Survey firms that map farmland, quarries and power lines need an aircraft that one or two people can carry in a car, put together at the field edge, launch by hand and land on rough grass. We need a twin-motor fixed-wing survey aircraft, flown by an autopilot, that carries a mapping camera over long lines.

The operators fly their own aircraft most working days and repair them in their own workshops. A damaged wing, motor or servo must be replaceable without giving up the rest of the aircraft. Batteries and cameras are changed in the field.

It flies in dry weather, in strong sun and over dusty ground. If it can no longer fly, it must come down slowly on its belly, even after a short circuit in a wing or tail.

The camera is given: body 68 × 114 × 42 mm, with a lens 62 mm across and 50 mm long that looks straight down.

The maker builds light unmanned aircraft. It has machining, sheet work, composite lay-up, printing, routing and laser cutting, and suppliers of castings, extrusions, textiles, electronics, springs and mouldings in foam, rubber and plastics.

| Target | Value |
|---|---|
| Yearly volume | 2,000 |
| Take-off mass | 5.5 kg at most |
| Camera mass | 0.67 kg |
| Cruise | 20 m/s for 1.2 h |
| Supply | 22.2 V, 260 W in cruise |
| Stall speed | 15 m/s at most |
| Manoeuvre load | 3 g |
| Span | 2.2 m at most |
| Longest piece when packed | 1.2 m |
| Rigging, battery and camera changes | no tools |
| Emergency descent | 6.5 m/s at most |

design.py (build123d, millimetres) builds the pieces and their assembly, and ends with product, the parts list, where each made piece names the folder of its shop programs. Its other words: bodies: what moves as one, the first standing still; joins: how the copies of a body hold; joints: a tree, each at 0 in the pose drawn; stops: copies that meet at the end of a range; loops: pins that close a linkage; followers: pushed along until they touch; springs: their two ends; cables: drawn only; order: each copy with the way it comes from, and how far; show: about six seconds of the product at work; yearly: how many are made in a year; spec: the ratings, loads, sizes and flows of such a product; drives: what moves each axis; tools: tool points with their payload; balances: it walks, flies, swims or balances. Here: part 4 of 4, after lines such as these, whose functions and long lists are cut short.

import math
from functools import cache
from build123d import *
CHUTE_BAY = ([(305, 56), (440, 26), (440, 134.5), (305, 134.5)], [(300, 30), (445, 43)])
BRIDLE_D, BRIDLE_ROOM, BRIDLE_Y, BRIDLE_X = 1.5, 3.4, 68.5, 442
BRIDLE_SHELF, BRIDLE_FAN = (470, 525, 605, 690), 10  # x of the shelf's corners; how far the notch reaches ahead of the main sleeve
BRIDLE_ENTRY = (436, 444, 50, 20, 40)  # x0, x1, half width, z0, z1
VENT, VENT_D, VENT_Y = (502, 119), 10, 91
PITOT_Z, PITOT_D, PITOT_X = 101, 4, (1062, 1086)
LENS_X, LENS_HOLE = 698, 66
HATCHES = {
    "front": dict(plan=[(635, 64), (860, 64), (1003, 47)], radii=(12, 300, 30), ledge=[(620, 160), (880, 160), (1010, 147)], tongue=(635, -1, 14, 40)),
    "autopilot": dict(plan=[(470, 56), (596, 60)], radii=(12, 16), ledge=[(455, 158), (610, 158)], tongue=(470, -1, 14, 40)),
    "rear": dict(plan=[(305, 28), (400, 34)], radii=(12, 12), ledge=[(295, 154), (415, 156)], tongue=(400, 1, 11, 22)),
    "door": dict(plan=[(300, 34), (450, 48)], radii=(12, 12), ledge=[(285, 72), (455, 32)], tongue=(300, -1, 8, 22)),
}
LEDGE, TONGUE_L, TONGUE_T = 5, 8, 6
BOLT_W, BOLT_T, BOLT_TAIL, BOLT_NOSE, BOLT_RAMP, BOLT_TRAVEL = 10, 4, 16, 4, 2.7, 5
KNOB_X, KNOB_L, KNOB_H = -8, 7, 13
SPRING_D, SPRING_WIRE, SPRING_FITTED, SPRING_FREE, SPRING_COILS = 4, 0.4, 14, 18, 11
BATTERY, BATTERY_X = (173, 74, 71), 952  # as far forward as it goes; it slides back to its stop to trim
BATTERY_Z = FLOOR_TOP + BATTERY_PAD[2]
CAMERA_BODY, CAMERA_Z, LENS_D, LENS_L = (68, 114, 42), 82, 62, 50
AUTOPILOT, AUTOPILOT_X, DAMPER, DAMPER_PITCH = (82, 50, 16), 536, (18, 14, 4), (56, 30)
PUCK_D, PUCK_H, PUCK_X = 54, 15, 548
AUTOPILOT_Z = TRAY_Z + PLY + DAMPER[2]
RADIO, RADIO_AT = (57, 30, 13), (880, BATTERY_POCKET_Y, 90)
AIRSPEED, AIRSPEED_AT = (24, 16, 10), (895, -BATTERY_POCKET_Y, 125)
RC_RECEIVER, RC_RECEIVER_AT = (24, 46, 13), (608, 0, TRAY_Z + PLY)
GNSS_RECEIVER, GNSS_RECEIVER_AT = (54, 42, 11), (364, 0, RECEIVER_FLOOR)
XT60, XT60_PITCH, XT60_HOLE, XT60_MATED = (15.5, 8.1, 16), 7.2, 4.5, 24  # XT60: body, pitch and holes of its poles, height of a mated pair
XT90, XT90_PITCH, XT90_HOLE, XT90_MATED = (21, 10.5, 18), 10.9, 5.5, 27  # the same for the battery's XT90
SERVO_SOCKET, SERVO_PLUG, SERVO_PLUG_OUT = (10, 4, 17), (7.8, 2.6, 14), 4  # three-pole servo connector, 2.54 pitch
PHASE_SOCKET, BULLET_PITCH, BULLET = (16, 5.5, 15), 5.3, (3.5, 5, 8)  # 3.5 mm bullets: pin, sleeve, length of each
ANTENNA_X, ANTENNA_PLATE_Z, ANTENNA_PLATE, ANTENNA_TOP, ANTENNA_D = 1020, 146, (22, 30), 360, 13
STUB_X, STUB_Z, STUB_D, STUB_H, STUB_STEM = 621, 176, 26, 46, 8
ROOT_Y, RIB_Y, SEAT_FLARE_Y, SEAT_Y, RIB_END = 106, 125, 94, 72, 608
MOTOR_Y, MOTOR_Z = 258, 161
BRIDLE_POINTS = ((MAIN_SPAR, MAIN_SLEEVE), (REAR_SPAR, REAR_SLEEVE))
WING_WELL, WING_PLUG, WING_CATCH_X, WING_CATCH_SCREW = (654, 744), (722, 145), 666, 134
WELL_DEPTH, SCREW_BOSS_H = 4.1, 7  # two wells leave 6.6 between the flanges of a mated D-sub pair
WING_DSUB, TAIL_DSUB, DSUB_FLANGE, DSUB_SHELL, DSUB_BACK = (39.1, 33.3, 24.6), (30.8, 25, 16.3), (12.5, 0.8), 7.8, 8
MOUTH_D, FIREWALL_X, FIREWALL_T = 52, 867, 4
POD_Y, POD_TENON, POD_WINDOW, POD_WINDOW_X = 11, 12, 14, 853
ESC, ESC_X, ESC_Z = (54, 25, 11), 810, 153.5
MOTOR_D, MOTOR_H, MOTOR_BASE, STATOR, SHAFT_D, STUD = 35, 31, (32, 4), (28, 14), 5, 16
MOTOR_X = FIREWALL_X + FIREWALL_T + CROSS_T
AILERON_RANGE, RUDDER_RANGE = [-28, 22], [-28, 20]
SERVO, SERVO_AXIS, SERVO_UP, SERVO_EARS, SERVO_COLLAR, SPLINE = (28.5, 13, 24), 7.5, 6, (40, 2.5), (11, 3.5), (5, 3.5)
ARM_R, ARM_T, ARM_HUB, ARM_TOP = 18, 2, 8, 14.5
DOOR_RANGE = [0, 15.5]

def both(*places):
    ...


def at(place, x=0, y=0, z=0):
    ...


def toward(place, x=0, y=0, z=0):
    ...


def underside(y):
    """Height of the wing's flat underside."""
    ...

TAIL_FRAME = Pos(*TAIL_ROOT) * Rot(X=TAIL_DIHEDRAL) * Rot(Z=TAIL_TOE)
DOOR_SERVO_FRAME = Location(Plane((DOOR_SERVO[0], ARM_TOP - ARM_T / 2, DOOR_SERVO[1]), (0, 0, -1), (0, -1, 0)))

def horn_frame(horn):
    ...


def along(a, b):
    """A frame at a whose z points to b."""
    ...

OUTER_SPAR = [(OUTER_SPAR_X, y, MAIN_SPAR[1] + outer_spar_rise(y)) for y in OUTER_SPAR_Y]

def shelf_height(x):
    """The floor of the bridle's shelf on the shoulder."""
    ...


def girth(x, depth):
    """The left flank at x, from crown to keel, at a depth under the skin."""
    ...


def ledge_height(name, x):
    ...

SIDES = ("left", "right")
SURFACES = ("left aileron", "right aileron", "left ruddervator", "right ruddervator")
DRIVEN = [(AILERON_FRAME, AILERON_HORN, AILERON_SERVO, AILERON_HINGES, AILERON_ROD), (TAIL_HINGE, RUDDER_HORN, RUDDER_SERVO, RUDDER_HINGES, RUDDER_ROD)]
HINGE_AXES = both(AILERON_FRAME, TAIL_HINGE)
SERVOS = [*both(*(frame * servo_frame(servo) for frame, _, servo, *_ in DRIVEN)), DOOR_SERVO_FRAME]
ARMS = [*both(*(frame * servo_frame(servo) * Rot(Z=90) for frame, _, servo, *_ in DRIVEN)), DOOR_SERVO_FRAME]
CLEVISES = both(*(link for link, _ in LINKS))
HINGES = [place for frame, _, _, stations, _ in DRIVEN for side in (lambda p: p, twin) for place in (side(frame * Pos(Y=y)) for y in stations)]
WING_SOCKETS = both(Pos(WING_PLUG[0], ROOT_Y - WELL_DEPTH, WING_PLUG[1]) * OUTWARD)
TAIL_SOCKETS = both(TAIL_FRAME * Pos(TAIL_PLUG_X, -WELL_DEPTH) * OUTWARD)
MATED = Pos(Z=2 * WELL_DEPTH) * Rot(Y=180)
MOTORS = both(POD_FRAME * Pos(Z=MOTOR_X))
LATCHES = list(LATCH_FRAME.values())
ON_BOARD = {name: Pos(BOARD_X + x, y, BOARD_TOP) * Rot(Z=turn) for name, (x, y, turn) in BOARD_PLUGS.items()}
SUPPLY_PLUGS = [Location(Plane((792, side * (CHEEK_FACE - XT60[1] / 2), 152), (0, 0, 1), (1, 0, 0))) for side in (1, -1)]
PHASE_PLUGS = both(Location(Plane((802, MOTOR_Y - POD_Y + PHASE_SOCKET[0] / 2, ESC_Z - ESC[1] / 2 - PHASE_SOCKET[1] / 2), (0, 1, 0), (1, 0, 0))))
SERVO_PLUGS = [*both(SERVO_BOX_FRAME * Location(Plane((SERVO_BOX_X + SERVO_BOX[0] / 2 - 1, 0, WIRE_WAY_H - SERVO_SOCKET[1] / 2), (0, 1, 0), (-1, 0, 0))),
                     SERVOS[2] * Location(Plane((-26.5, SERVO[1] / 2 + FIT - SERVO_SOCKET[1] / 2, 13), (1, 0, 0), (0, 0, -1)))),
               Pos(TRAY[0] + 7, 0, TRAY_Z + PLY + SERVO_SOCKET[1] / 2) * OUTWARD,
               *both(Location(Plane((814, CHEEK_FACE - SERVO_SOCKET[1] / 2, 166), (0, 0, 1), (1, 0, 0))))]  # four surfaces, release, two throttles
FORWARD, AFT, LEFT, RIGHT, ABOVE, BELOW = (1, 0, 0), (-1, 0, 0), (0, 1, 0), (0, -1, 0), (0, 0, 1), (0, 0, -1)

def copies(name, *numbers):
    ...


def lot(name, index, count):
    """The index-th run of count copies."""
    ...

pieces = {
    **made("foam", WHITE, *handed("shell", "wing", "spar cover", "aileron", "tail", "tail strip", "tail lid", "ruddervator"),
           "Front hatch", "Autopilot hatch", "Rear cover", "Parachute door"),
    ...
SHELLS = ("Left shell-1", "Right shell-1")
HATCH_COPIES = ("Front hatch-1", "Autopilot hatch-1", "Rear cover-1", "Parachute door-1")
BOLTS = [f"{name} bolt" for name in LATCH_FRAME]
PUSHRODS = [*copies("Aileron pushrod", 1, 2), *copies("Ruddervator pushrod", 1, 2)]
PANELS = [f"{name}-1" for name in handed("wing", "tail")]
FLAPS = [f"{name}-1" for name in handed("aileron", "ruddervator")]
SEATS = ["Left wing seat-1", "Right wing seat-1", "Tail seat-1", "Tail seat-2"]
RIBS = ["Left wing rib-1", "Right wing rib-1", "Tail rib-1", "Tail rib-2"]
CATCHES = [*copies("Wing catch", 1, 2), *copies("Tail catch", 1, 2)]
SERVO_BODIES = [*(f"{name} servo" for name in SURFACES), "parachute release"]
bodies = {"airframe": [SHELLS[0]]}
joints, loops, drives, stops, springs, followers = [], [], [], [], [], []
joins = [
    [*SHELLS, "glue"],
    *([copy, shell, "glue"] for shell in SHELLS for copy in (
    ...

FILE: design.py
for i, side in enumerate(SIDES):
    n, Side = i + 1, side.capitalize()
    wing, tail = PANELS[i], PANELS[i + 2]
    bodies[f"{side} propeller"] = [f"Motor bell-{n}", f"{Side} propeller-1", f"Spinner nut-{n}"]
    joints.append({"name": f"{side} propeller", "type": "hinge", "on": "airframe", "moves": f"{side} propeller", "at": at(MOTORS[i], z=MOTOR_H / 2), "axis": FORWARD})
    joins += [[nut, f"Firewall-{n}", "press"] for nut in lot("Tee nut", i, 4)]
    joins += [[f"Power plug-{n + 2}", f"Lead socket-{n}", "press"], *([plug, f"Phase socket-{n}", "press"] for plug in lot("Phase plug", i, 3)), ["Ejector cord-1", f"Bay liner-{n}", "tie"]]
    drives.append({"joint": f"{side} propeller", "by": [f"Motor base-{n}", f"Motor bell-{n}"], "rated": 0.35, "peak": 0.5, "speed": 60000})
    joins += [[a, b, "glue"] for a, b in (
        (SEATS[i], SHELLS[i]), (SEATS[i + 2], SHELLS[i]), (SEATS[i], "Centre main sleeve-1"), (SEATS[i], "Centre rear sleeve-1"),
        (f"Bay liner-{n}", SHELLS[i]), (f"Servo socket-{n}", wing), (f"Servo socket-{n + 2}", tail), (f"Phase socket-{n}", f"Speed controller-{n}"),
        *((socket, lot("Pod cheek", i, 2)[1]) for socket in (f"Lead socket-{n}", f"Servo socket-{n + 5}")),
        *((splice, other) for splice in copies("Spar splice", n, n + 2) for other in (f"Wing main sleeve-{n}", f"Outer spar-{n}")),
        (f"Cone stiffener-{n}", SHELLS[i]), (f"Spar web-{n}", SHELLS[i]), (f"Spar web-{n}", "Centre main sleeve-1"),
        (f"Web doubler-{n}", f"Spar web-{n}"), (f"Web doubler-{n}", "Centre main sleeve-1"),
        (f"Tray cheek-{n}", "Autopilot tray-1"), (f"Tray cheek-{n}", "Centre rear sleeve-1"),
        *((copy, wing) for copy in (RIBS[i], f"{Side} spar cover-1", f"Wing main sleeve-{n}", f"Wing rear sleeve-{n}", f"Outer spar-{n}", f"Firewall-{n}",
                                    f"Servo tray-{n}", *lot("Pod cheek", i, 2), lot("Grille anchor", i, 2)[1])),
        (lot("Grille anchor", i, 2)[0], f"{Side} spar cover-1"),
        *((cheek, other) for cheek in lot("Pod cheek", i, 2) for other in (f"Firewall-{n}", f"Wing main sleeve-{n}")),
        (f"Wing main sleeve-{n}", RIBS[i]), (f"Wing rear sleeve-{n}", RIBS[i]), (f"Speed controller-{n}", lot("Pod cheek", i, 2)[0]), (f"Servo case-{n}", f"Servo tray-{n}"),
        *((copy, tail) for copy in (RIBS[i + 2], f"{Side} tail strip-1", f"{Side} tail lid-1", f"Tail spar-{n}", f"Front tail pin-{n}", f"Rear tail pin-{n}", f"Servo case-{n + 2}")),
        (f"Front tail pin-{n}", RIBS[i + 2]), (f"Rear tail pin-{n}", RIBS[i + 2]))]

for i, name in enumerate(SURFACES):
    n, hinge = i + 1, HINGE_AXES[i]
    axis = toward(hinge, y=1)
    bodies[name] = [FLAPS[i], f"Horn-{n}", f"Backing plate-{n}", f"Surface stiffener-{n}", *lot("Hinge tongue", i, 4)]
    bodies[f"{name} pushrod"] = [PUSHRODS[i], f"Clevis-{n}", f"Clevis screw-{n}", f"Pushrod keeper-{n}"]
    joints += [
        {"name": name, "type": "hinge", "on": "airframe", "moves": name, "at": at(HINGES[4 * i]), "axis": axis, "range": RUDDER_RANGE if i > 1 else AILERON_RANGE},
        {"name": f"{name} servo", "type": "hinge", "on": "airframe", "moves": f"{name} servo", "at": at(SERVOS[i], z=SERVO_UP + 2), "axis": axis},  # the linkage sets its travel
        {"name": f"{name} pushrod", "type": "hinge", "on": f"{name} servo", "moves": f"{name} pushrod", "at": at(ARMS[i], ARM_R, 0, ARM_TOP - ARM_T / 2), "axis": axis},
    ]
    loops.append({"between": [f"{name} pushrod", name], "at": at(CLEVISES[i]), "axis": axis})
    drives.append({"joint": name, "by": [f"Servo case-{n}", f"Servo output-{n}"], "rated": 0.12, "peak": 0.35, "speed": 380})
    joins += [[copy, FLAPS[i], "glue"] for copy in bodies[name][1:]] + [[fork, PANELS[i], "glue"] for fork in lot("Hinge fork", i, 4)]
    joins += [[f"Horn-{n}", f"Backing plate-{n}", "glue"], [f"Pushrod keeper-{n}", PUSHRODS[i], "snap"], [CATCHES[i], RIBS[i], "snap"]]

for i, name in enumerate(SERVO_BODIES):
    bodies[name] = [f"Servo output-{i + 1}", f"Servo arm-{i + 1}", f"Arm screw-{i + 1}"]
    joins.append([f"Servo arm-{i + 1}", f"Servo output-{i + 1}", "press"])
joints.append({"name": "parachute release", "type": "hinge", "on": "airframe", "moves": "parachute release", "at": at(DOOR_SERVO_FRAME, z=SERVO_UP + 2), "axis": RIGHT, "range": DOOR_RANGE})
drives.append({"joint": "parachute release", "by": ["Servo case-5", "Servo output-5"], "rated": 0.11, "peak": 0.29, "speed": 410})  # on the 5 V rail
followers.append({"joint": "door bolt", "between": ["Latch bolt-4", "Servo arm-5"], "toward": -1})

for i, (name, latch) in enumerate(zip(BOLTS, LATCHES)):
    n = i + 1
    bodies[name] = [f"Latch bolt-{n}"]
    joints.append({"name": name, "type": "slide", "on": "airframe", "moves": name, "at": at(latch, KNOB_X), "axis": toward(latch, -1), "range": [0, BOLT_TRAVEL]})
    stops += [{"joint": name, "at": 0, "between": [f"Latch bolt-{n}", f"Latch lid-{n}"]}, {"joint": name, "at": BOLT_TRAVEL, "between": [f"Latch bolt-{n}", f"Latch body-{n}"]}]
    springs.append({"copy": f"Latch spring-{n}", "from": ["airframe", at(latch, -BOLT_TAIL - SPRING_FITTED)], "to": [name, at(latch, -BOLT_TAIL)]})


# ---- Order of assembly
def put(what, way=None, travel=30, **more):
    return {"put": [what] if isinstance(what, str) else list(what), **({"from": way, "travel": travel} if way else {}), **more}


def group(name, *steps):
    return {"group": name, "steps": list(steps)}


def against(way):
    return tuple(-v for v in way)


def servo_group(i):
    n, out = i + 1, toward(SERVOS[i], z=1)
    return group(f"servo {n}", put([f"Servo case-{n}", f"Servo output-{n}"]), put(f"Servo arm-{n}", out, 10), put(f"Arm screw-{n}", out, 10))


def connector_group(name, socket, plugs, place):
    """A connector is mated on the slack of its leads, and then taped down."""
    return group(name, put(socket), put(plugs, toward(place, z=1), 12))


def fitting_groups(i):
    """A seat with its socket and catch, and a rib with its plug."""
    kind, n, out = "Wing" if i < 2 else "Tail", i % 2 + 1, toward((WING_SOCKETS + TAIL_SOCKETS)[i], z=1)
    catch_screws = lot("Catch screw", i, 2) if i < 2 else copies("Catch screw", i + 3)
    return [group(f"seat {i + 1}", put(SEATS[i]), put([f"{kind} socket-{n}", CATCHES[i]], out), put([*lot("Connector screw", i, 2), *catch_screws], out, 40)),
            group(f"rib {i + 1}", put(RIBS[i]), put(f"{kind} plug-{n}", against(out)), put(lot("Connector screw", i + 4, 2), against(out), 15))]


def surface_groups(i):
    """A control surface with its horn and hinges, and its pushrod with the clevis."""
    n, hinge, (frame, horn, *_, stiffener) = i + 1, HINGE_AXES[i], DRIVEN[i // 2]
    normal = toward(both(frame * horn_frame(horn))[i % 2], z=1)
    return [group(SURFACES[i], put(FLAPS[i]), put(f"Surface stiffener-{n}", toward(hinge, z=math.copysign(1, stiffener[0][2])), 15), put(f"Horn-{n}", against(normal)),
                  put(f"Backing plate-{n}", normal, 15), put([*lot("Hinge fork", i, 4), *lot("Hinge tongue", i, 4)], toward(hinge, 1), 20)),
            group(f"pushrod {n}", put(PUSHRODS[i]), put(f"Clevis-{n}", toward(CLEVISES[i], -1), 15))]


def linkage_steps(i):
    n, out = i + 1, toward(SERVOS[i], z=1)
    swing = {"at": at(ARMS[i], ARM_R, 0, ARM_TOP), "axis": toward(HINGE_AXES[i], y=1), "angle": -8}
    return [put(f"@{SURFACES[i]}", toward(HINGE_AXES[i], -1), 25), put(f"@pushrod {n}", out, 12, turn=swing),
            put(f"Pushrod keeper-{n}", against(out), 8), put(f"Clevis screw-{n}", toward(CLEVISES[i], y=1), 10)]


def wing_groups(i):
    n, Side, inboard = i + 1, SIDES[i].capitalize(), (RIGHT, LEFT)[i]
    down, spar = toward(HINGE_AXES[i], z=-1), both(along(*OUTER_SPAR))[i]
    return [
        group(f"motor {n}", put([f"Motor base-{n}", f"Motor windings-{n}", *lot("Motor bearing", i, 2), f"Motor bell-{n}"]), put(f"Cross mount-{n}", AFT), put(lot("Motor screw, thread lock", i, 4), AFT, 10)),
        group(f"pod {n}", put(f"Firewall-{n}"), put(lot("Tee nut", i, 4), AFT, 10), put(lot("Pod cheek", i, 2), AFT), put(f"Speed controller-{n}", BELOW, 40)),
        group(f"outer spar {n}", put(f"Outer spar-{n}"), put(f"Spar splice-{n + 2}", against(toward(spar, z=1)), 140), put(f"Spar splice-{n}", against(toward(spar, z=1)), 20)),
        connector_group(f"supply {n}", f"Lead socket-{n}", f"Power plug-{n + 2}", SUPPLY_PLUGS[i]),
        connector_group(f"phases {n}", f"Phase socket-{n}", lot("Phase plug", i, 3), PHASE_PLUGS[i]),
        # The rib brings the wing's loom with its sockets, which is laid in the open channel before the spar cover goes on
        group(f"{SIDES[i]} wing", put(PANELS[i]), put(f"@pod {n}", FORWARD, 150), put(f"@outer spar {n}", BELOW, 40),
              put([f"Wing main sleeve-{n}", f"Wing rear sleeve-{n}"], inboard, 360), put(f"@rib {n}", inboard),
              put(f"@connector {n + 5}", BELOW, 70), put(f"@supply {n}", BELOW, 60), put(f"Servo tray-{n}", down), put(f"Servo socket-{n}", down),
              put(f"{Side} spar cover-1", down, 40), put(lot("Grille anchor", i, 2), BELOW),
              put(f"@motor {n}", FORWARD, 40), put(lot("Firewall screw, thread lock", i, 4), FORWARD, 60), put(f"@phases {n}", BELOW, 40),
              put(f"Servo plug-{n}", path=[toward(SERVO_PLUGS[i], z=12), tuple(30 * v for v in down)]), put(f"@servo {n}", down),
              put(f"Servo cover-{n}", down), put(lot("Cover screw", i, 4), down, 10), put(f"Grille-{n}", BELOW),
              put(lot("Grille screw", i, 2), BELOW, 12), *linkage_steps(i)),
    ]


def tail_group(i):
    n, Side, frame = i + 1, SIDES[i].capitalize(), both(TAIL_FRAME)[i]
    root, under = against(toward(TAIL_SOCKETS[i], z=1)), toward(frame, z=-1)
    return group(f"{SIDES[i]} tail", put(PANELS[i + 2]), put(f"Tail spar-{n}", under), put(f"{Side} tail strip-1", under),
                 put([f"Front tail pin-{n}", f"Rear tail pin-{n}"], root, 100), put(f"@rib {n + 2}", root, 40),
                 put(f"@servo {n + 2}", under, 40), put(f"@connector {n + 2}", under, 40), put(f"{Side} tail lid-1", under), *linkage_steps(i + 2))


def hatch_step(name, what):
    """Tongues first, then swung shut."""
    x, way, *_ = HATCHES[name]["tongue"]
    out = -1 if name == "door" else 1
    swing = {"at": (x, 0, ledge_height(name, x) + out * TONGUE_T), "axis": LEFT, "angle": 12 * way * out}
    return put(what, path=[(-way * (TONGUE_L + 0.5), 0, 2 * out), (0, 0, 60 * out)], turn=swing)


order = [
    *(group(f"latch {n}", put(f"Latch body-{n}"), put(f"Latch bolt-{n}", ABOVE), put(f"Latch spring-{n}", ABOVE), put(f"Latch lid-{n}", ABOVE)) for n in range(1, 5)),
    *(group(f"hatch {n + 1}", put(HATCH_COPIES[n]), put(f"@latch {n + 1}", BELOW, 40)) for n in range(3)),
    group("spar box", put("Spar frame-1"), put(copies("Spar web", 1, 2), FORWARD), put(copies("Web doubler", 1, 2), FORWARD), put("Spar frame-2", FORWARD), put("Centre main sleeve-1", LEFT, 200)),
    group("board", put("Power board-1"), put(["Battery socket-1", *copies("Power socket", 1, 2), *copies("Motor fuse", 1, 2), "Release capacitor-1"], ABOVE)),
    group("floor", put("Battery floor-1"), put(["Battery pad-1", *lot("Standoff", 0, 4)], ABOVE), put(lot("Board screw", 0, 4), BELOW, 10),
          put("@spar box", ABOVE), put("Battery stop-1", ABOVE), put(copies("Battery strap", 1, 2), in_place="threaded")),
    group("camera mount", put("Camera plate-1"), put("Camera cradle-1", ABOVE), put(copies("Camera strap", 1, 2), in_place="threaded")),
    group("tray", put("Autopilot tray-1"), put([*copies("Tray cheek", 1, 2), "Control receiver-1"], ABOVE), put("Centre rear sleeve-1", LEFT, 200)),
    group("antenna mount", put("Antenna plate-1"), put("Antenna socket-1", BELOW), put("Antenna nut-1", ABOVE)),
    *(servo_group(i) for i in range(5)),
    *(connector_group(f"connector {i + 1}", f"Servo socket-{i + 1}", f"Servo plug-{i + 1}", SERVO_PLUGS[i]) for i in range(2, len(SERVO_PLUGS))),
    group("right shell", put(SHELLS[1]), put(["Cone stiffener-2", "Airspeed sensor-1"], LEFT, 80), put("Bay liner-2", LEFT, 60)),
    *(g for i in range(4) for g in (*fitting_groups(i), *surface_groups(i))),
    *wing_groups(0), *wing_groups(1), tail_group(0), tail_group(1),
    put(SHELLS[0]),
    put(["Cone stiffener-1", "Telemetry radio-1", "Pitot tube-1"], RIGHT, 80), put("Bay liner-1", RIGHT, 60),
    *(put(f"@{name}", RIGHT, 120) for name in ("latch 4", "antenna mount", "floor", "camera mount", "tray")),
    put("@right shell", RIGHT, 120),
    *(put(f"@seat {i + 1}", toward(socket, z=1), 50) for i, socket in enumerate(WING_SOCKETS + TAIL_SOCKETS)),
    put(["Front pad-1", "Rear pad-1"], BELOW),
    put("@board", path=[(0, 0, 4), (2.8, 0, 0), (0, 0, 130)]), put(lot("Board screw", 1, 4), ABOVE, 10), put(copies("Power plug", 1, 2), ABOVE),
    put("Arming switch-1", RIGHT),
    put(["Nose antenna-1", "Stub antenna-1", "Positioning receiver-1"], ABOVE, 50),
    put(lot("Damper", 0, 4), ABOVE, 80), put("Autopilot-1", ABOVE, 80), put("Compass puck-1", ABOVE, 60),
    put("Main joiner-1", LEFT, 570), put("Rear joiner-1", LEFT, 330),
    put("@left wing", LEFT, 360), put("@right wing", RIGHT, 360),
    *(put(f"@{side} tail", toward(socket, z=1), 40) for side, socket in zip(SIDES, TAIL_SOCKETS)),
    put("@servo 5", path=[(-25, 0, 0), (0, 0, -90)]),
    put("@connector 5", ABOVE, 80),
    put("Ejector cord-1", in_place="threaded"), put("Parachute-1", BELOW, 130),
    {**hatch_step("door", HATCH_COPIES[3]), "aside": {"Latch bolt-4": (BOLT_TRAVEL, 0, 0)}},
    put("Camera-1", ABOVE, 160),
    put("Battery-1", path=[(-65, 0, 14), (0, 0, 130)], turn={"at": (BATTERY_X + BATTERY[0] / 2, 0, BATTERY_Z + 29), "axis": LEFT, "angle": 16}),
    put("Battery plug-1", ABOVE, 130),
    *(hatch_step(name, f"@hatch {n + 1}") for n, name in enumerate(("front", "autopilot", "rear"))),
    put(["Left propeller-1", "Right propeller-1"], FORWARD), put(copies("Spinner nut", 1, 2), FORWARD, 15),
]


# ---- Wiring
# Battery rail, 22.2 V, 60 A at full power: battery, XT90 plug (the main switch), shunts and a 40 A fuse for each side on the power board, XT60 plug and 14 AWG to each
#   wing connector, XT60 plug, 40 A speed controller, three bullet plugs to its motor (30 A at most).
# Autopilot rail, 5 V 3 A from the power board: autopilot (with the readings of current and voltage), and from it compass puck,
#   positioning receiver, telemetry radio, control receiver, airspeed sensor and arming switch (1.2 A in all). The release servo (0.8 A
#   when stalled) has an outlet and a 1 A fuse of its own on this rail, so that a short in a wing or tail leaves the parachute working.
#   Behind the fuse, an ideal diode that limits the current to 0.5 A fills the 5 F capacitor, which feeds the servo and its timer on the
#   power board. The autopilot's pulse widths tell the timer ground, flight and release; in flight it also fires after 0.5 s without pulses.
# Servo rail, 5.5 V 3 A (4 A peak) from the power board to the autopilot's servo rail: aileron servos through the wing connectors, ruddervator
#   servos through the tail connectors (0.8 A each when stalled, 0.3 A in flight). Throttle signals run beside the aileron leads.
# Camera rail, 8 V 2 A from the power board; the autopilot triggers the camera.
# The arming switch cuts all motor and servo outputs of the autopilot.
# All fixed leads pass the camera in the side cells, and stay under the battery's way in.
RED, DARK, ORANGE, GREY, GREEN, BLUE = "red rubber", "black rubber", "orange rubber", "grey rubber", "green rubber", "blue rubber"
SUPPLY, SIGNAL, SERVO_LEAD, DATA = (RED, DARK), (GREY, DARK), (ORANGE, RED, DARK), (GREY, RED, DARK)
SERIAL = (GREY, ORANGE, RED, DARK)  # transmit, receive, plus, minus: telemetry radio and both satellite receivers
I2C = (GREEN, BLUE)  # clock and data of the compass
CORE_D = 1.1  # 26 AWG


def lead(d, finishes, *points):
    """One cable for each finish, bundled along the points."""
    points = [Vector(p) for p in points]
    ways = [(b - a).normalized() for a, b in zip([points[0], *points[:-1]], [*points[1:], points[-1]])]
    reach = d / 2 / math.sin(math.pi / len(finishes)) if len(finishes) > 1 else 0
    across, cores = Plane(points[0], z_dir=ways[0]).x_dir, [[] for _ in finishes]
    for point, way in zip(points, ways):
        across = (across - way * across.dot(way)).normalized()
        for k, core in enumerate(cores):
            aside = across.rotate(Axis((0, 0, 0), way), 360 * k / len(cores))
            core.append(["airframe", [round(v, 1) for v in point + aside * reach], [round(v, 2) for v in way]])
    return [{"d": d, "finish": finish, "through": core} for finish, core in zip(finishes, cores)]


def side_leads(side):
    """The leads of one wing and one tail."""
    plug_x, plug_z = WING_PLUG
    socket, plug = ROOT_Y - WELL_DEPTH - DSUB_BACK, ROOT_Y + WELL_DEPTH + DSUB_BACK
    esc_rear, esc_front, esc_y = ESC_X - ESC[0] / 2, ESC_X + ESC[0] / 2, MOTOR_Y - POD_Y + ESC[2] / 2
    rail, deck = AP_REAR + 3, AUTOPILOT_Z + AUTOPILOT[2] / 2

    def in_groove(x, high, *stations):
        return [(x, y, underside(y) + high) for y in stations]

    def into(place):
        """The last points of a lead that ends in a servo socket."""
        return at(place, z=-SERVO_SOCKET[2] - 5), at(place, z=-SERVO_SOCKET[2])

    runs = []
    for k, finish in ((1, RED), (-1, DARK)):
        x, y, z = at(ON_BOARD["left"], k * XT60_PITCH / 2, 0, XT60_MATED)
        pin, pole = plug_x + 7 * k, SUPPLY_PLUGS[0] * Pos(k * XT60_PITCH / 2)
        runs.append((3, [finish], (x, y, z), (x, y + 1, z + 4), (x, y + 9, z + 9.5), (x - 2, y + 22, z + 10), (822 - 2 * k, 65 - 2 * k, 94), (795, 72 - 2 * k, 96), (750, 72 - 2 * k, 96),
                     (pin + 9, 69 - 3 * k, 98), (pin, 64, 110), (pin, 63.5, 124), (pin, 69, 137), (pin, 81, plug_z - 0.5), (pin, socket, plug_z)))
        runs.append((3, [finish], (pin, plug, plug_z), (pin + 2, 138, 137.5 + 2 * (k < 0)), *in_groove(739 + 2.6 * k, 5.6, 172, 225, 243),
                     (746 + k, 259 - 2 * k, 138), (765, 264.5 - 2 * k, 139), (778, 265 - k, 146 + 3 * k), at(pole, z=-5), at(pole)))
    supply = [at(SUPPLY_PLUGS[0], k * XT60_PITCH / 2, 0, XT60_MATED) for k in (1, -1)]
    runs += [(3, [RED], supply[0], (826, 265, 159), (842, 265, 169), (856, 260, 166), (858, 254, 155), (848, esc_y, 147), (esc_front, esc_y, 147)),
             (3, [DARK], supply[1], (830, 265, 149), (844, 263, 151), (849, 257, 157), (844, esc_y + 0.5, 161), (esc_front, esc_y, 161))]
    for k in range(3):
        pole = PHASE_PLUGS[0] * Pos((k - 1) * BULLET_PITCH)
        _, y, z = at(pole)
        runs.append((2.2, [DARK], (esc_rear, esc_y + 3 * (k - 1), 153), (778, (esc_y + y) / 2 + 1.5 * (k - 1), 151), (775.5, y, 145), (779, y, z + 1), at(pole, z=-PHASE_SOCKET[2])))
        runs.append((2.2, [DARK], at(pole, z=BULLET[2]), (816, y + 2, z), (824, 259 + 3.5 * k, 139.5 + k / 2), (832, 261 + 3 * k, 142.5), (852, MOTOR_Y + 7, 143 + 2.4 * k),
                     (FIREWALL_X, MOTOR_Y + 8.3, 145.3 + 2.2 * k), (MOTOR_X + 1, MOTOR_Y + 8.8, 146.6 + 2.2 * k), (MOTOR_X + 5.5, MOTOR_Y + 8.3 - 0.8 * k, 151.5 + 1.2 * k)))
    aileron, rudder, throttle = SERVO_PLUGS[0], SERVO_PLUGS[2], SERVO_PLUGS[5]
    runs += [
        (CORE_D, (*SERVO_LEAD, *SIGNAL), (rail, 15, deck), (486, 22, deck + 3), (494, 36, deck + 6), (560, 42, 126), (628, 48, 125), (648, 60, 125), (668, 63.5, 127),
         (700, 63.5, 137), (713, 65, 146), (720, 74, 150), (plug_x, 86, plug_z + 2), (plug_x, socket, plug_z)),
        (CORE_D, SIGNAL, (plug_x + 1.5, plug, plug_z + 1), (plug_x + 6, 138, 138.5), *in_groove(741.5, 10, 172, 228, 244), (746, 256, 147), (754, 263, 158), (768, 266, 163), *into(throttle)),
        (CORE_D, SIGNAL, at(throttle, z=SERVO_PLUG_OUT), (828, 266, 169), (840, 260, 172), (844, 254, 169), (841, esc_y - 2, 164), (esc_front, esc_y - 3, 163)),
        (CORE_D, SERVO_LEAD, (plug_x - 1.5, plug, plug_z - 1), (plug_x + 3, 138, 138), *in_groove(736.5, 10, 172, 240, 290, 410), (731, 432, underside(432) + 9),
         (716, 442, underside(442) + 10), *into(aileron)),
        (CORE_D, SERVO_LEAD, at(aileron, z=SERVO_PLUG_OUT), at(aileron, 2, 0, 6.5), at(aileron, 7, 0, 6.5), at(aileron, 10, 0, 9)),
        (CORE_D, SERVO_LEAD, (rail, 9, deck), (484, 14, deck), (474, 42, 120), (440, 49, 120), (400, 45, 120), (305, 34, 120), (200, 20, 120), (130, 10, 121), (104, 9, 128),
         at(TAIL_SOCKETS[0], z=-DSUB_BACK - 9), at(TAIL_SOCKETS[0], z=-DSUB_BACK)),
        (CORE_D, SERVO_LEAD, at(TAIL_SOCKETS[0] * MATED, z=-DSUB_BACK), *into(rudder)),
        (CORE_D, SERVO_LEAD, at(rudder, z=SERVO_PLUG_OUT), *(at(SERVOS[2], x, y, z) for x, y, z in ((-28.5, 0, 5.5), (-28.8, 0, -4), (-26, 0, -13), (-21, 0, -15)))),
    ]
    return [cable for d, finishes, *points in runs for cable in lead(d, finishes, *((x, side * y, z) for x, y, z in points))]


def bridle_leg(side, k):
    """From its spliced eye round the main sleeve (k = 0) or the rear one (1) along the shelf and the groove to the pack."""
    (x, z), d = BRIDLE_POINTS[k]
    r, y = (d + BRIDLE_D) / 2, BRIDLE_Y + BRIDLE_D * (0.7 + 1.05 * k)
    eye = [(x + r * math.sin(a), side * y, z + r * math.cos(a)) for a in (math.radians(turn) for turn in range(0, -361 - 30 * k, -45))]
    rise = [(x - 2, side * y, shelf_height(x) - 4), (x - 5, side * y, shelf_height(x) + BRIDLE_D * 0.7)] if k else [(x - 20, side * y, z + 11)]
    shelf = [(u, side * y, shelf_height(u) + BRIDLE_D * 0.7) for u in (*reversed(BRIDLE_SHELF), BRIDLE_X + 8, BRIDLE_X + 2) if u < x - 10]
    floor = girth(BRIDLE_X + (k - 0.5) * BRIDLE_D * 1.1, BRIDLE_D * (1.1 + side / 2))
    ring = [floor.position_at(n / 24) for n in range(25)]
    over = [(p.X, -p.Y, p.Z) for p in reversed(ring[1:]) if p.Z > shelf[-1][2] + 1] if side < 0 else []
    down = [tuple(p) for p in ring if (side < 0 or p.Z < shelf[-1][2] - 4) and (p.Z > BRIDLE_ENTRY[4] or p.Y > BRIDLE_ENTRY[2])]
    x, (_, _, edge, _, top) = down[-1][0], BRIDLE_ENTRY
    entry = [(x, edge - 1.7 - side * 0.7, top - 8), (x - 1, edge - 5, top - 2.5 - side * 0.7), (x - 1.5, edge - 14, top - 2.5 - side * 0.7), (CHUTE_BAY[0][1][0] - 3, edge - 22, top)]
    return lead(BRIDLE_D, ["white fabric"], *eye, *rise, *shelf, *over, *down, *entry)


AP_REAR, AP_FRONT, AP_TOP = AUTOPILOT_X - AUTOPILOT[0] / 2, AUTOPILOT_X + AUTOPILOT[0] / 2, AUTOPILOT_Z + AUTOPILOT[2]
RADIO_Y, AIRSPEED_Y = RADIO_AT[1] - RADIO[2] / 2, AIRSPEED_AT[1] + AIRSPEED[2] / 2
GNSS_FRONT = GNSS_RECEIVER_AT[0] + GNSS_RECEIVER[0] / 2
cables = [
    *(cable for k, finish in ((1, RED), (-1, DARK)) for cable in lead(
        4.4, [finish], (BATTERY_X - BATTERY[0] / 2, 12 * k, 113), (850, 8 * k, 110), at(ON_BOARD["battery"], k * XT90_PITCH / 2, 0, XT90_MATED + 13),
        at(ON_BOARD["battery"], k * XT90_PITCH / 2, 0, XT90_MATED))),
    *side_leads(1), *side_leads(-1),
    *lead(CORE_D, (*SUPPLY, GREY, ORANGE, BLUE), at(ON_BOARD["autopilot"]), at(ON_BOARD["autopilot"], z=18), (753, -40, 104), (741, -60, 110), (700, -68, 111),
          (654, -63, 112), (630, -44, 115), (595, -30, 119), (AP_FRONT, -16, 119)),
    *lead(1.6, SUPPLY, at(ON_BOARD["servos"]), at(ON_BOARD["servos"], 2, 0, 18), (753, 40, 104), (741, 60, 110), (700, 68, 111), (654, 63, 112), (630, 46, 114),
          (560, 36, 116), (492, 33, 116), (483, 14, 115), (AP_REAR + 3, 4, 117)),
    *lead(1.3, SUPPLY, at(ON_BOARD["camera"]), at(ON_BOARD["camera"], z=22), (752, 27, 112), (LENS_X + CAMERA_BODY[0] / 2, 30, 116)),
    *lead(CORE_D, SIGNAL, (AP_FRONT, -12, 123), (600, -28, 125), (640, -32, 122), (LENS_X - CAMERA_BODY[0] / 2, -32, 116)),
    *lead(CORE_D, SERVO_LEAD, at(ON_BOARD["release"]), at(ON_BOARD["release"], z=18), (753, -38, 99), (742, -61, 105), (700, -71, 107), (652, -64, 108), (630, -47, 110),
          (560, -36, 110), (500, -32, 110), (487, -27, 109), at(SERVO_PLUGS[4], z=-SERVO_SOCKET[2])),
    *lead(CORE_D, SERVO_LEAD, at(SERVO_PLUGS[4], z=SERVO_PLUG_OUT), (483, 10, 109.5), (475, 10, 107), (473, 5, 92), (473, 3, 68), (465, 3.5, 59), (453.5, 5, 66), (452, 8, 78), (452, 16, 82),
          (452, 26, 80), at(DOOR_SERVO_FRAME, -21, 0, -15)),
    *lead(CORE_D, (*SERIAL, *I2C), (AP_REAR + 20, 0, AP_TOP - 3), (AP_REAR + 20, 0, AP_TOP + 3), (PUCK_X - PUCK_D / 2, 0, AP_TOP + 8)),
    *lead(CORE_D, DATA, (AP_FRONT, 0, 117), (RC_RECEIVER_AT[0] - RC_RECEIVER[0] / 2, 0, 115)),
    *lead(CORE_D, DATA, (AP_REAR + 12, -13, AP_TOP - 3), (AP_REAR + 11, -16, AP_TOP + 6), (VENT[0], -44, 127), (VENT[0], -60, VENT[1]), (VENT[0], 22 - VENT_Y, VENT[1])),
    *lead(CORE_D, SERIAL, (AP_REAR + 12, 0, AP_TOP - 3), (AP_REAR + 9, -1, 140), (476, -3, 145.5), (400, -3, 145.5), (GNSS_FRONT, -3, 145)),
    *lead(CORE_D, SERIAL, (AP_FRONT, 8, 124), (610, 30, 124), (634, 49, 120), (652, 64, 114), (680, 75, 107), (745, 79, 105), (790, 77, 104), (828, 71, 100),
          (RADIO_AT[0] - RADIO[0] / 2, RADIO_Y, RADIO_AT[2])),
    *lead(CORE_D, DATA, (AP_FRONT, -6, 124), (610, -30, 124), (634, -49, 120), (652, -64, 116), (680, -77, 108), (745, -79, 105), (790, -76, 105), (830, -65, 106), (862, -68, 119),
          (AIRSPEED_AT[0] - AIRSPEED[0] / 2, AIRSPEED_Y, AIRSPEED_AT[2])),
    # coaxial leads of the aerials
    *lead(2, [DARK], (STUB_X, 0, STUB_Z - 24), (STUB_X - 4, 1, 148), (600, 3, 147), (476, 3, 145.5), (400, 3, 145.5), (GNSS_FRONT, 3, 145)),
    *lead(2, [DARK], (RADIO_AT[0] + RADIO[0] / 2, RADIO_Y, RADIO_AT[2]), (930, 58, 100), (975, 49, 126), (1003, 40, 137), (1013, 20, 137), (ANTENNA_X, 2, ANTENNA_PLATE_Z - 10)),
    # hose from the pitot tube; the sensor's other port takes the pressure of the vented bays
    *lead(3, ["white silicone"], (AIRSPEED_AT[0] + AIRSPEED[0] / 2, AIRSPEED_Y, AIRSPEED_AT[2]), (930, -58, 127), (990, -45, 134), (1012, -34, 136), (1034, -10, 131), (1049, -2, 122),
          (1055, 0, 111), (1056.5, 0, 103.5), (PITOT_X[0], 0, PITOT_Z)),
    # Parachute bridle of UHMWPE cord, 2 kN a leg. Its four legs meet at the riser in the pack, and stand 700 above the centre of mass when drawn out,
    *(cord for side in (1, -1) for k in (0, 1) for cord in bridle_leg(side, k)),
    # from the door's rib to the pilot chute
    *lead(1.5, ["orange fabric"], (376, 0, 42), (395, 8, 37), (420, 6, 32), (428, -6, 32), (415, -12, 37), (405, -12, ledge_height("door", 405) + 1)),
]

SPIN = {"left propeller": 1, "right propeller": -1}


def flying(turns, roll=0, pitch=0, yaw=0):
    def throw(share, limits):
        return round(abs(share) * limits[share > 0], 1)

    return {**{name: hand * 360 * turns for name, hand in SPIN.items()},
            "left aileron": throw(roll, AILERON_RANGE), "right aileron": throw(-roll, AILERON_RANGE),
            "left ruddervator": throw(yaw - pitch, RUDDER_RANGE), "right ruddervator": throw(-yaw - pitch, RUDDER_RANGE)}


product = {
    "name": "Believer twin-motor fixed-wing survey aircraft",
    "yearly": 2000,
    "pieces": pieces,
    "bodies": bodies,
    "joins": joins,
    "joints": joints,
    "loops": loops,
    "stops": stops,
    "springs": springs,
    "followers": followers,
    "drives": drives,
    "tools": [{"on": "Camera cradle-1", "at": (LENS_X, 0, CAMERA_Z), "payload_kg": 0.67}],
    "balances": True,
    "cables": cables,
    "order": order,
    "show": [
        {"move": flying(2, pitch=1), "seconds": 1.2, "steady": True},
        {"move": flying(4, roll=1), "seconds": 1, "steady": True},
        {"move": flying(6, roll=-1), "seconds": 1, "steady": True},
        {"move": flying(8, yaw=1), "seconds": 1, "steady": True},
        {"move": flying(10, pitch=-1), "seconds": 1, "steady": True},
        {"move": {**flying(11), "parachute release": DOOR_RANGE[1]}, "seconds": 1},
    ],
    "spec": {"grams": 5500, "size": [None, 1960, None], "volts": 22.2, "watts": 260, "run_hours": 1.2},
}
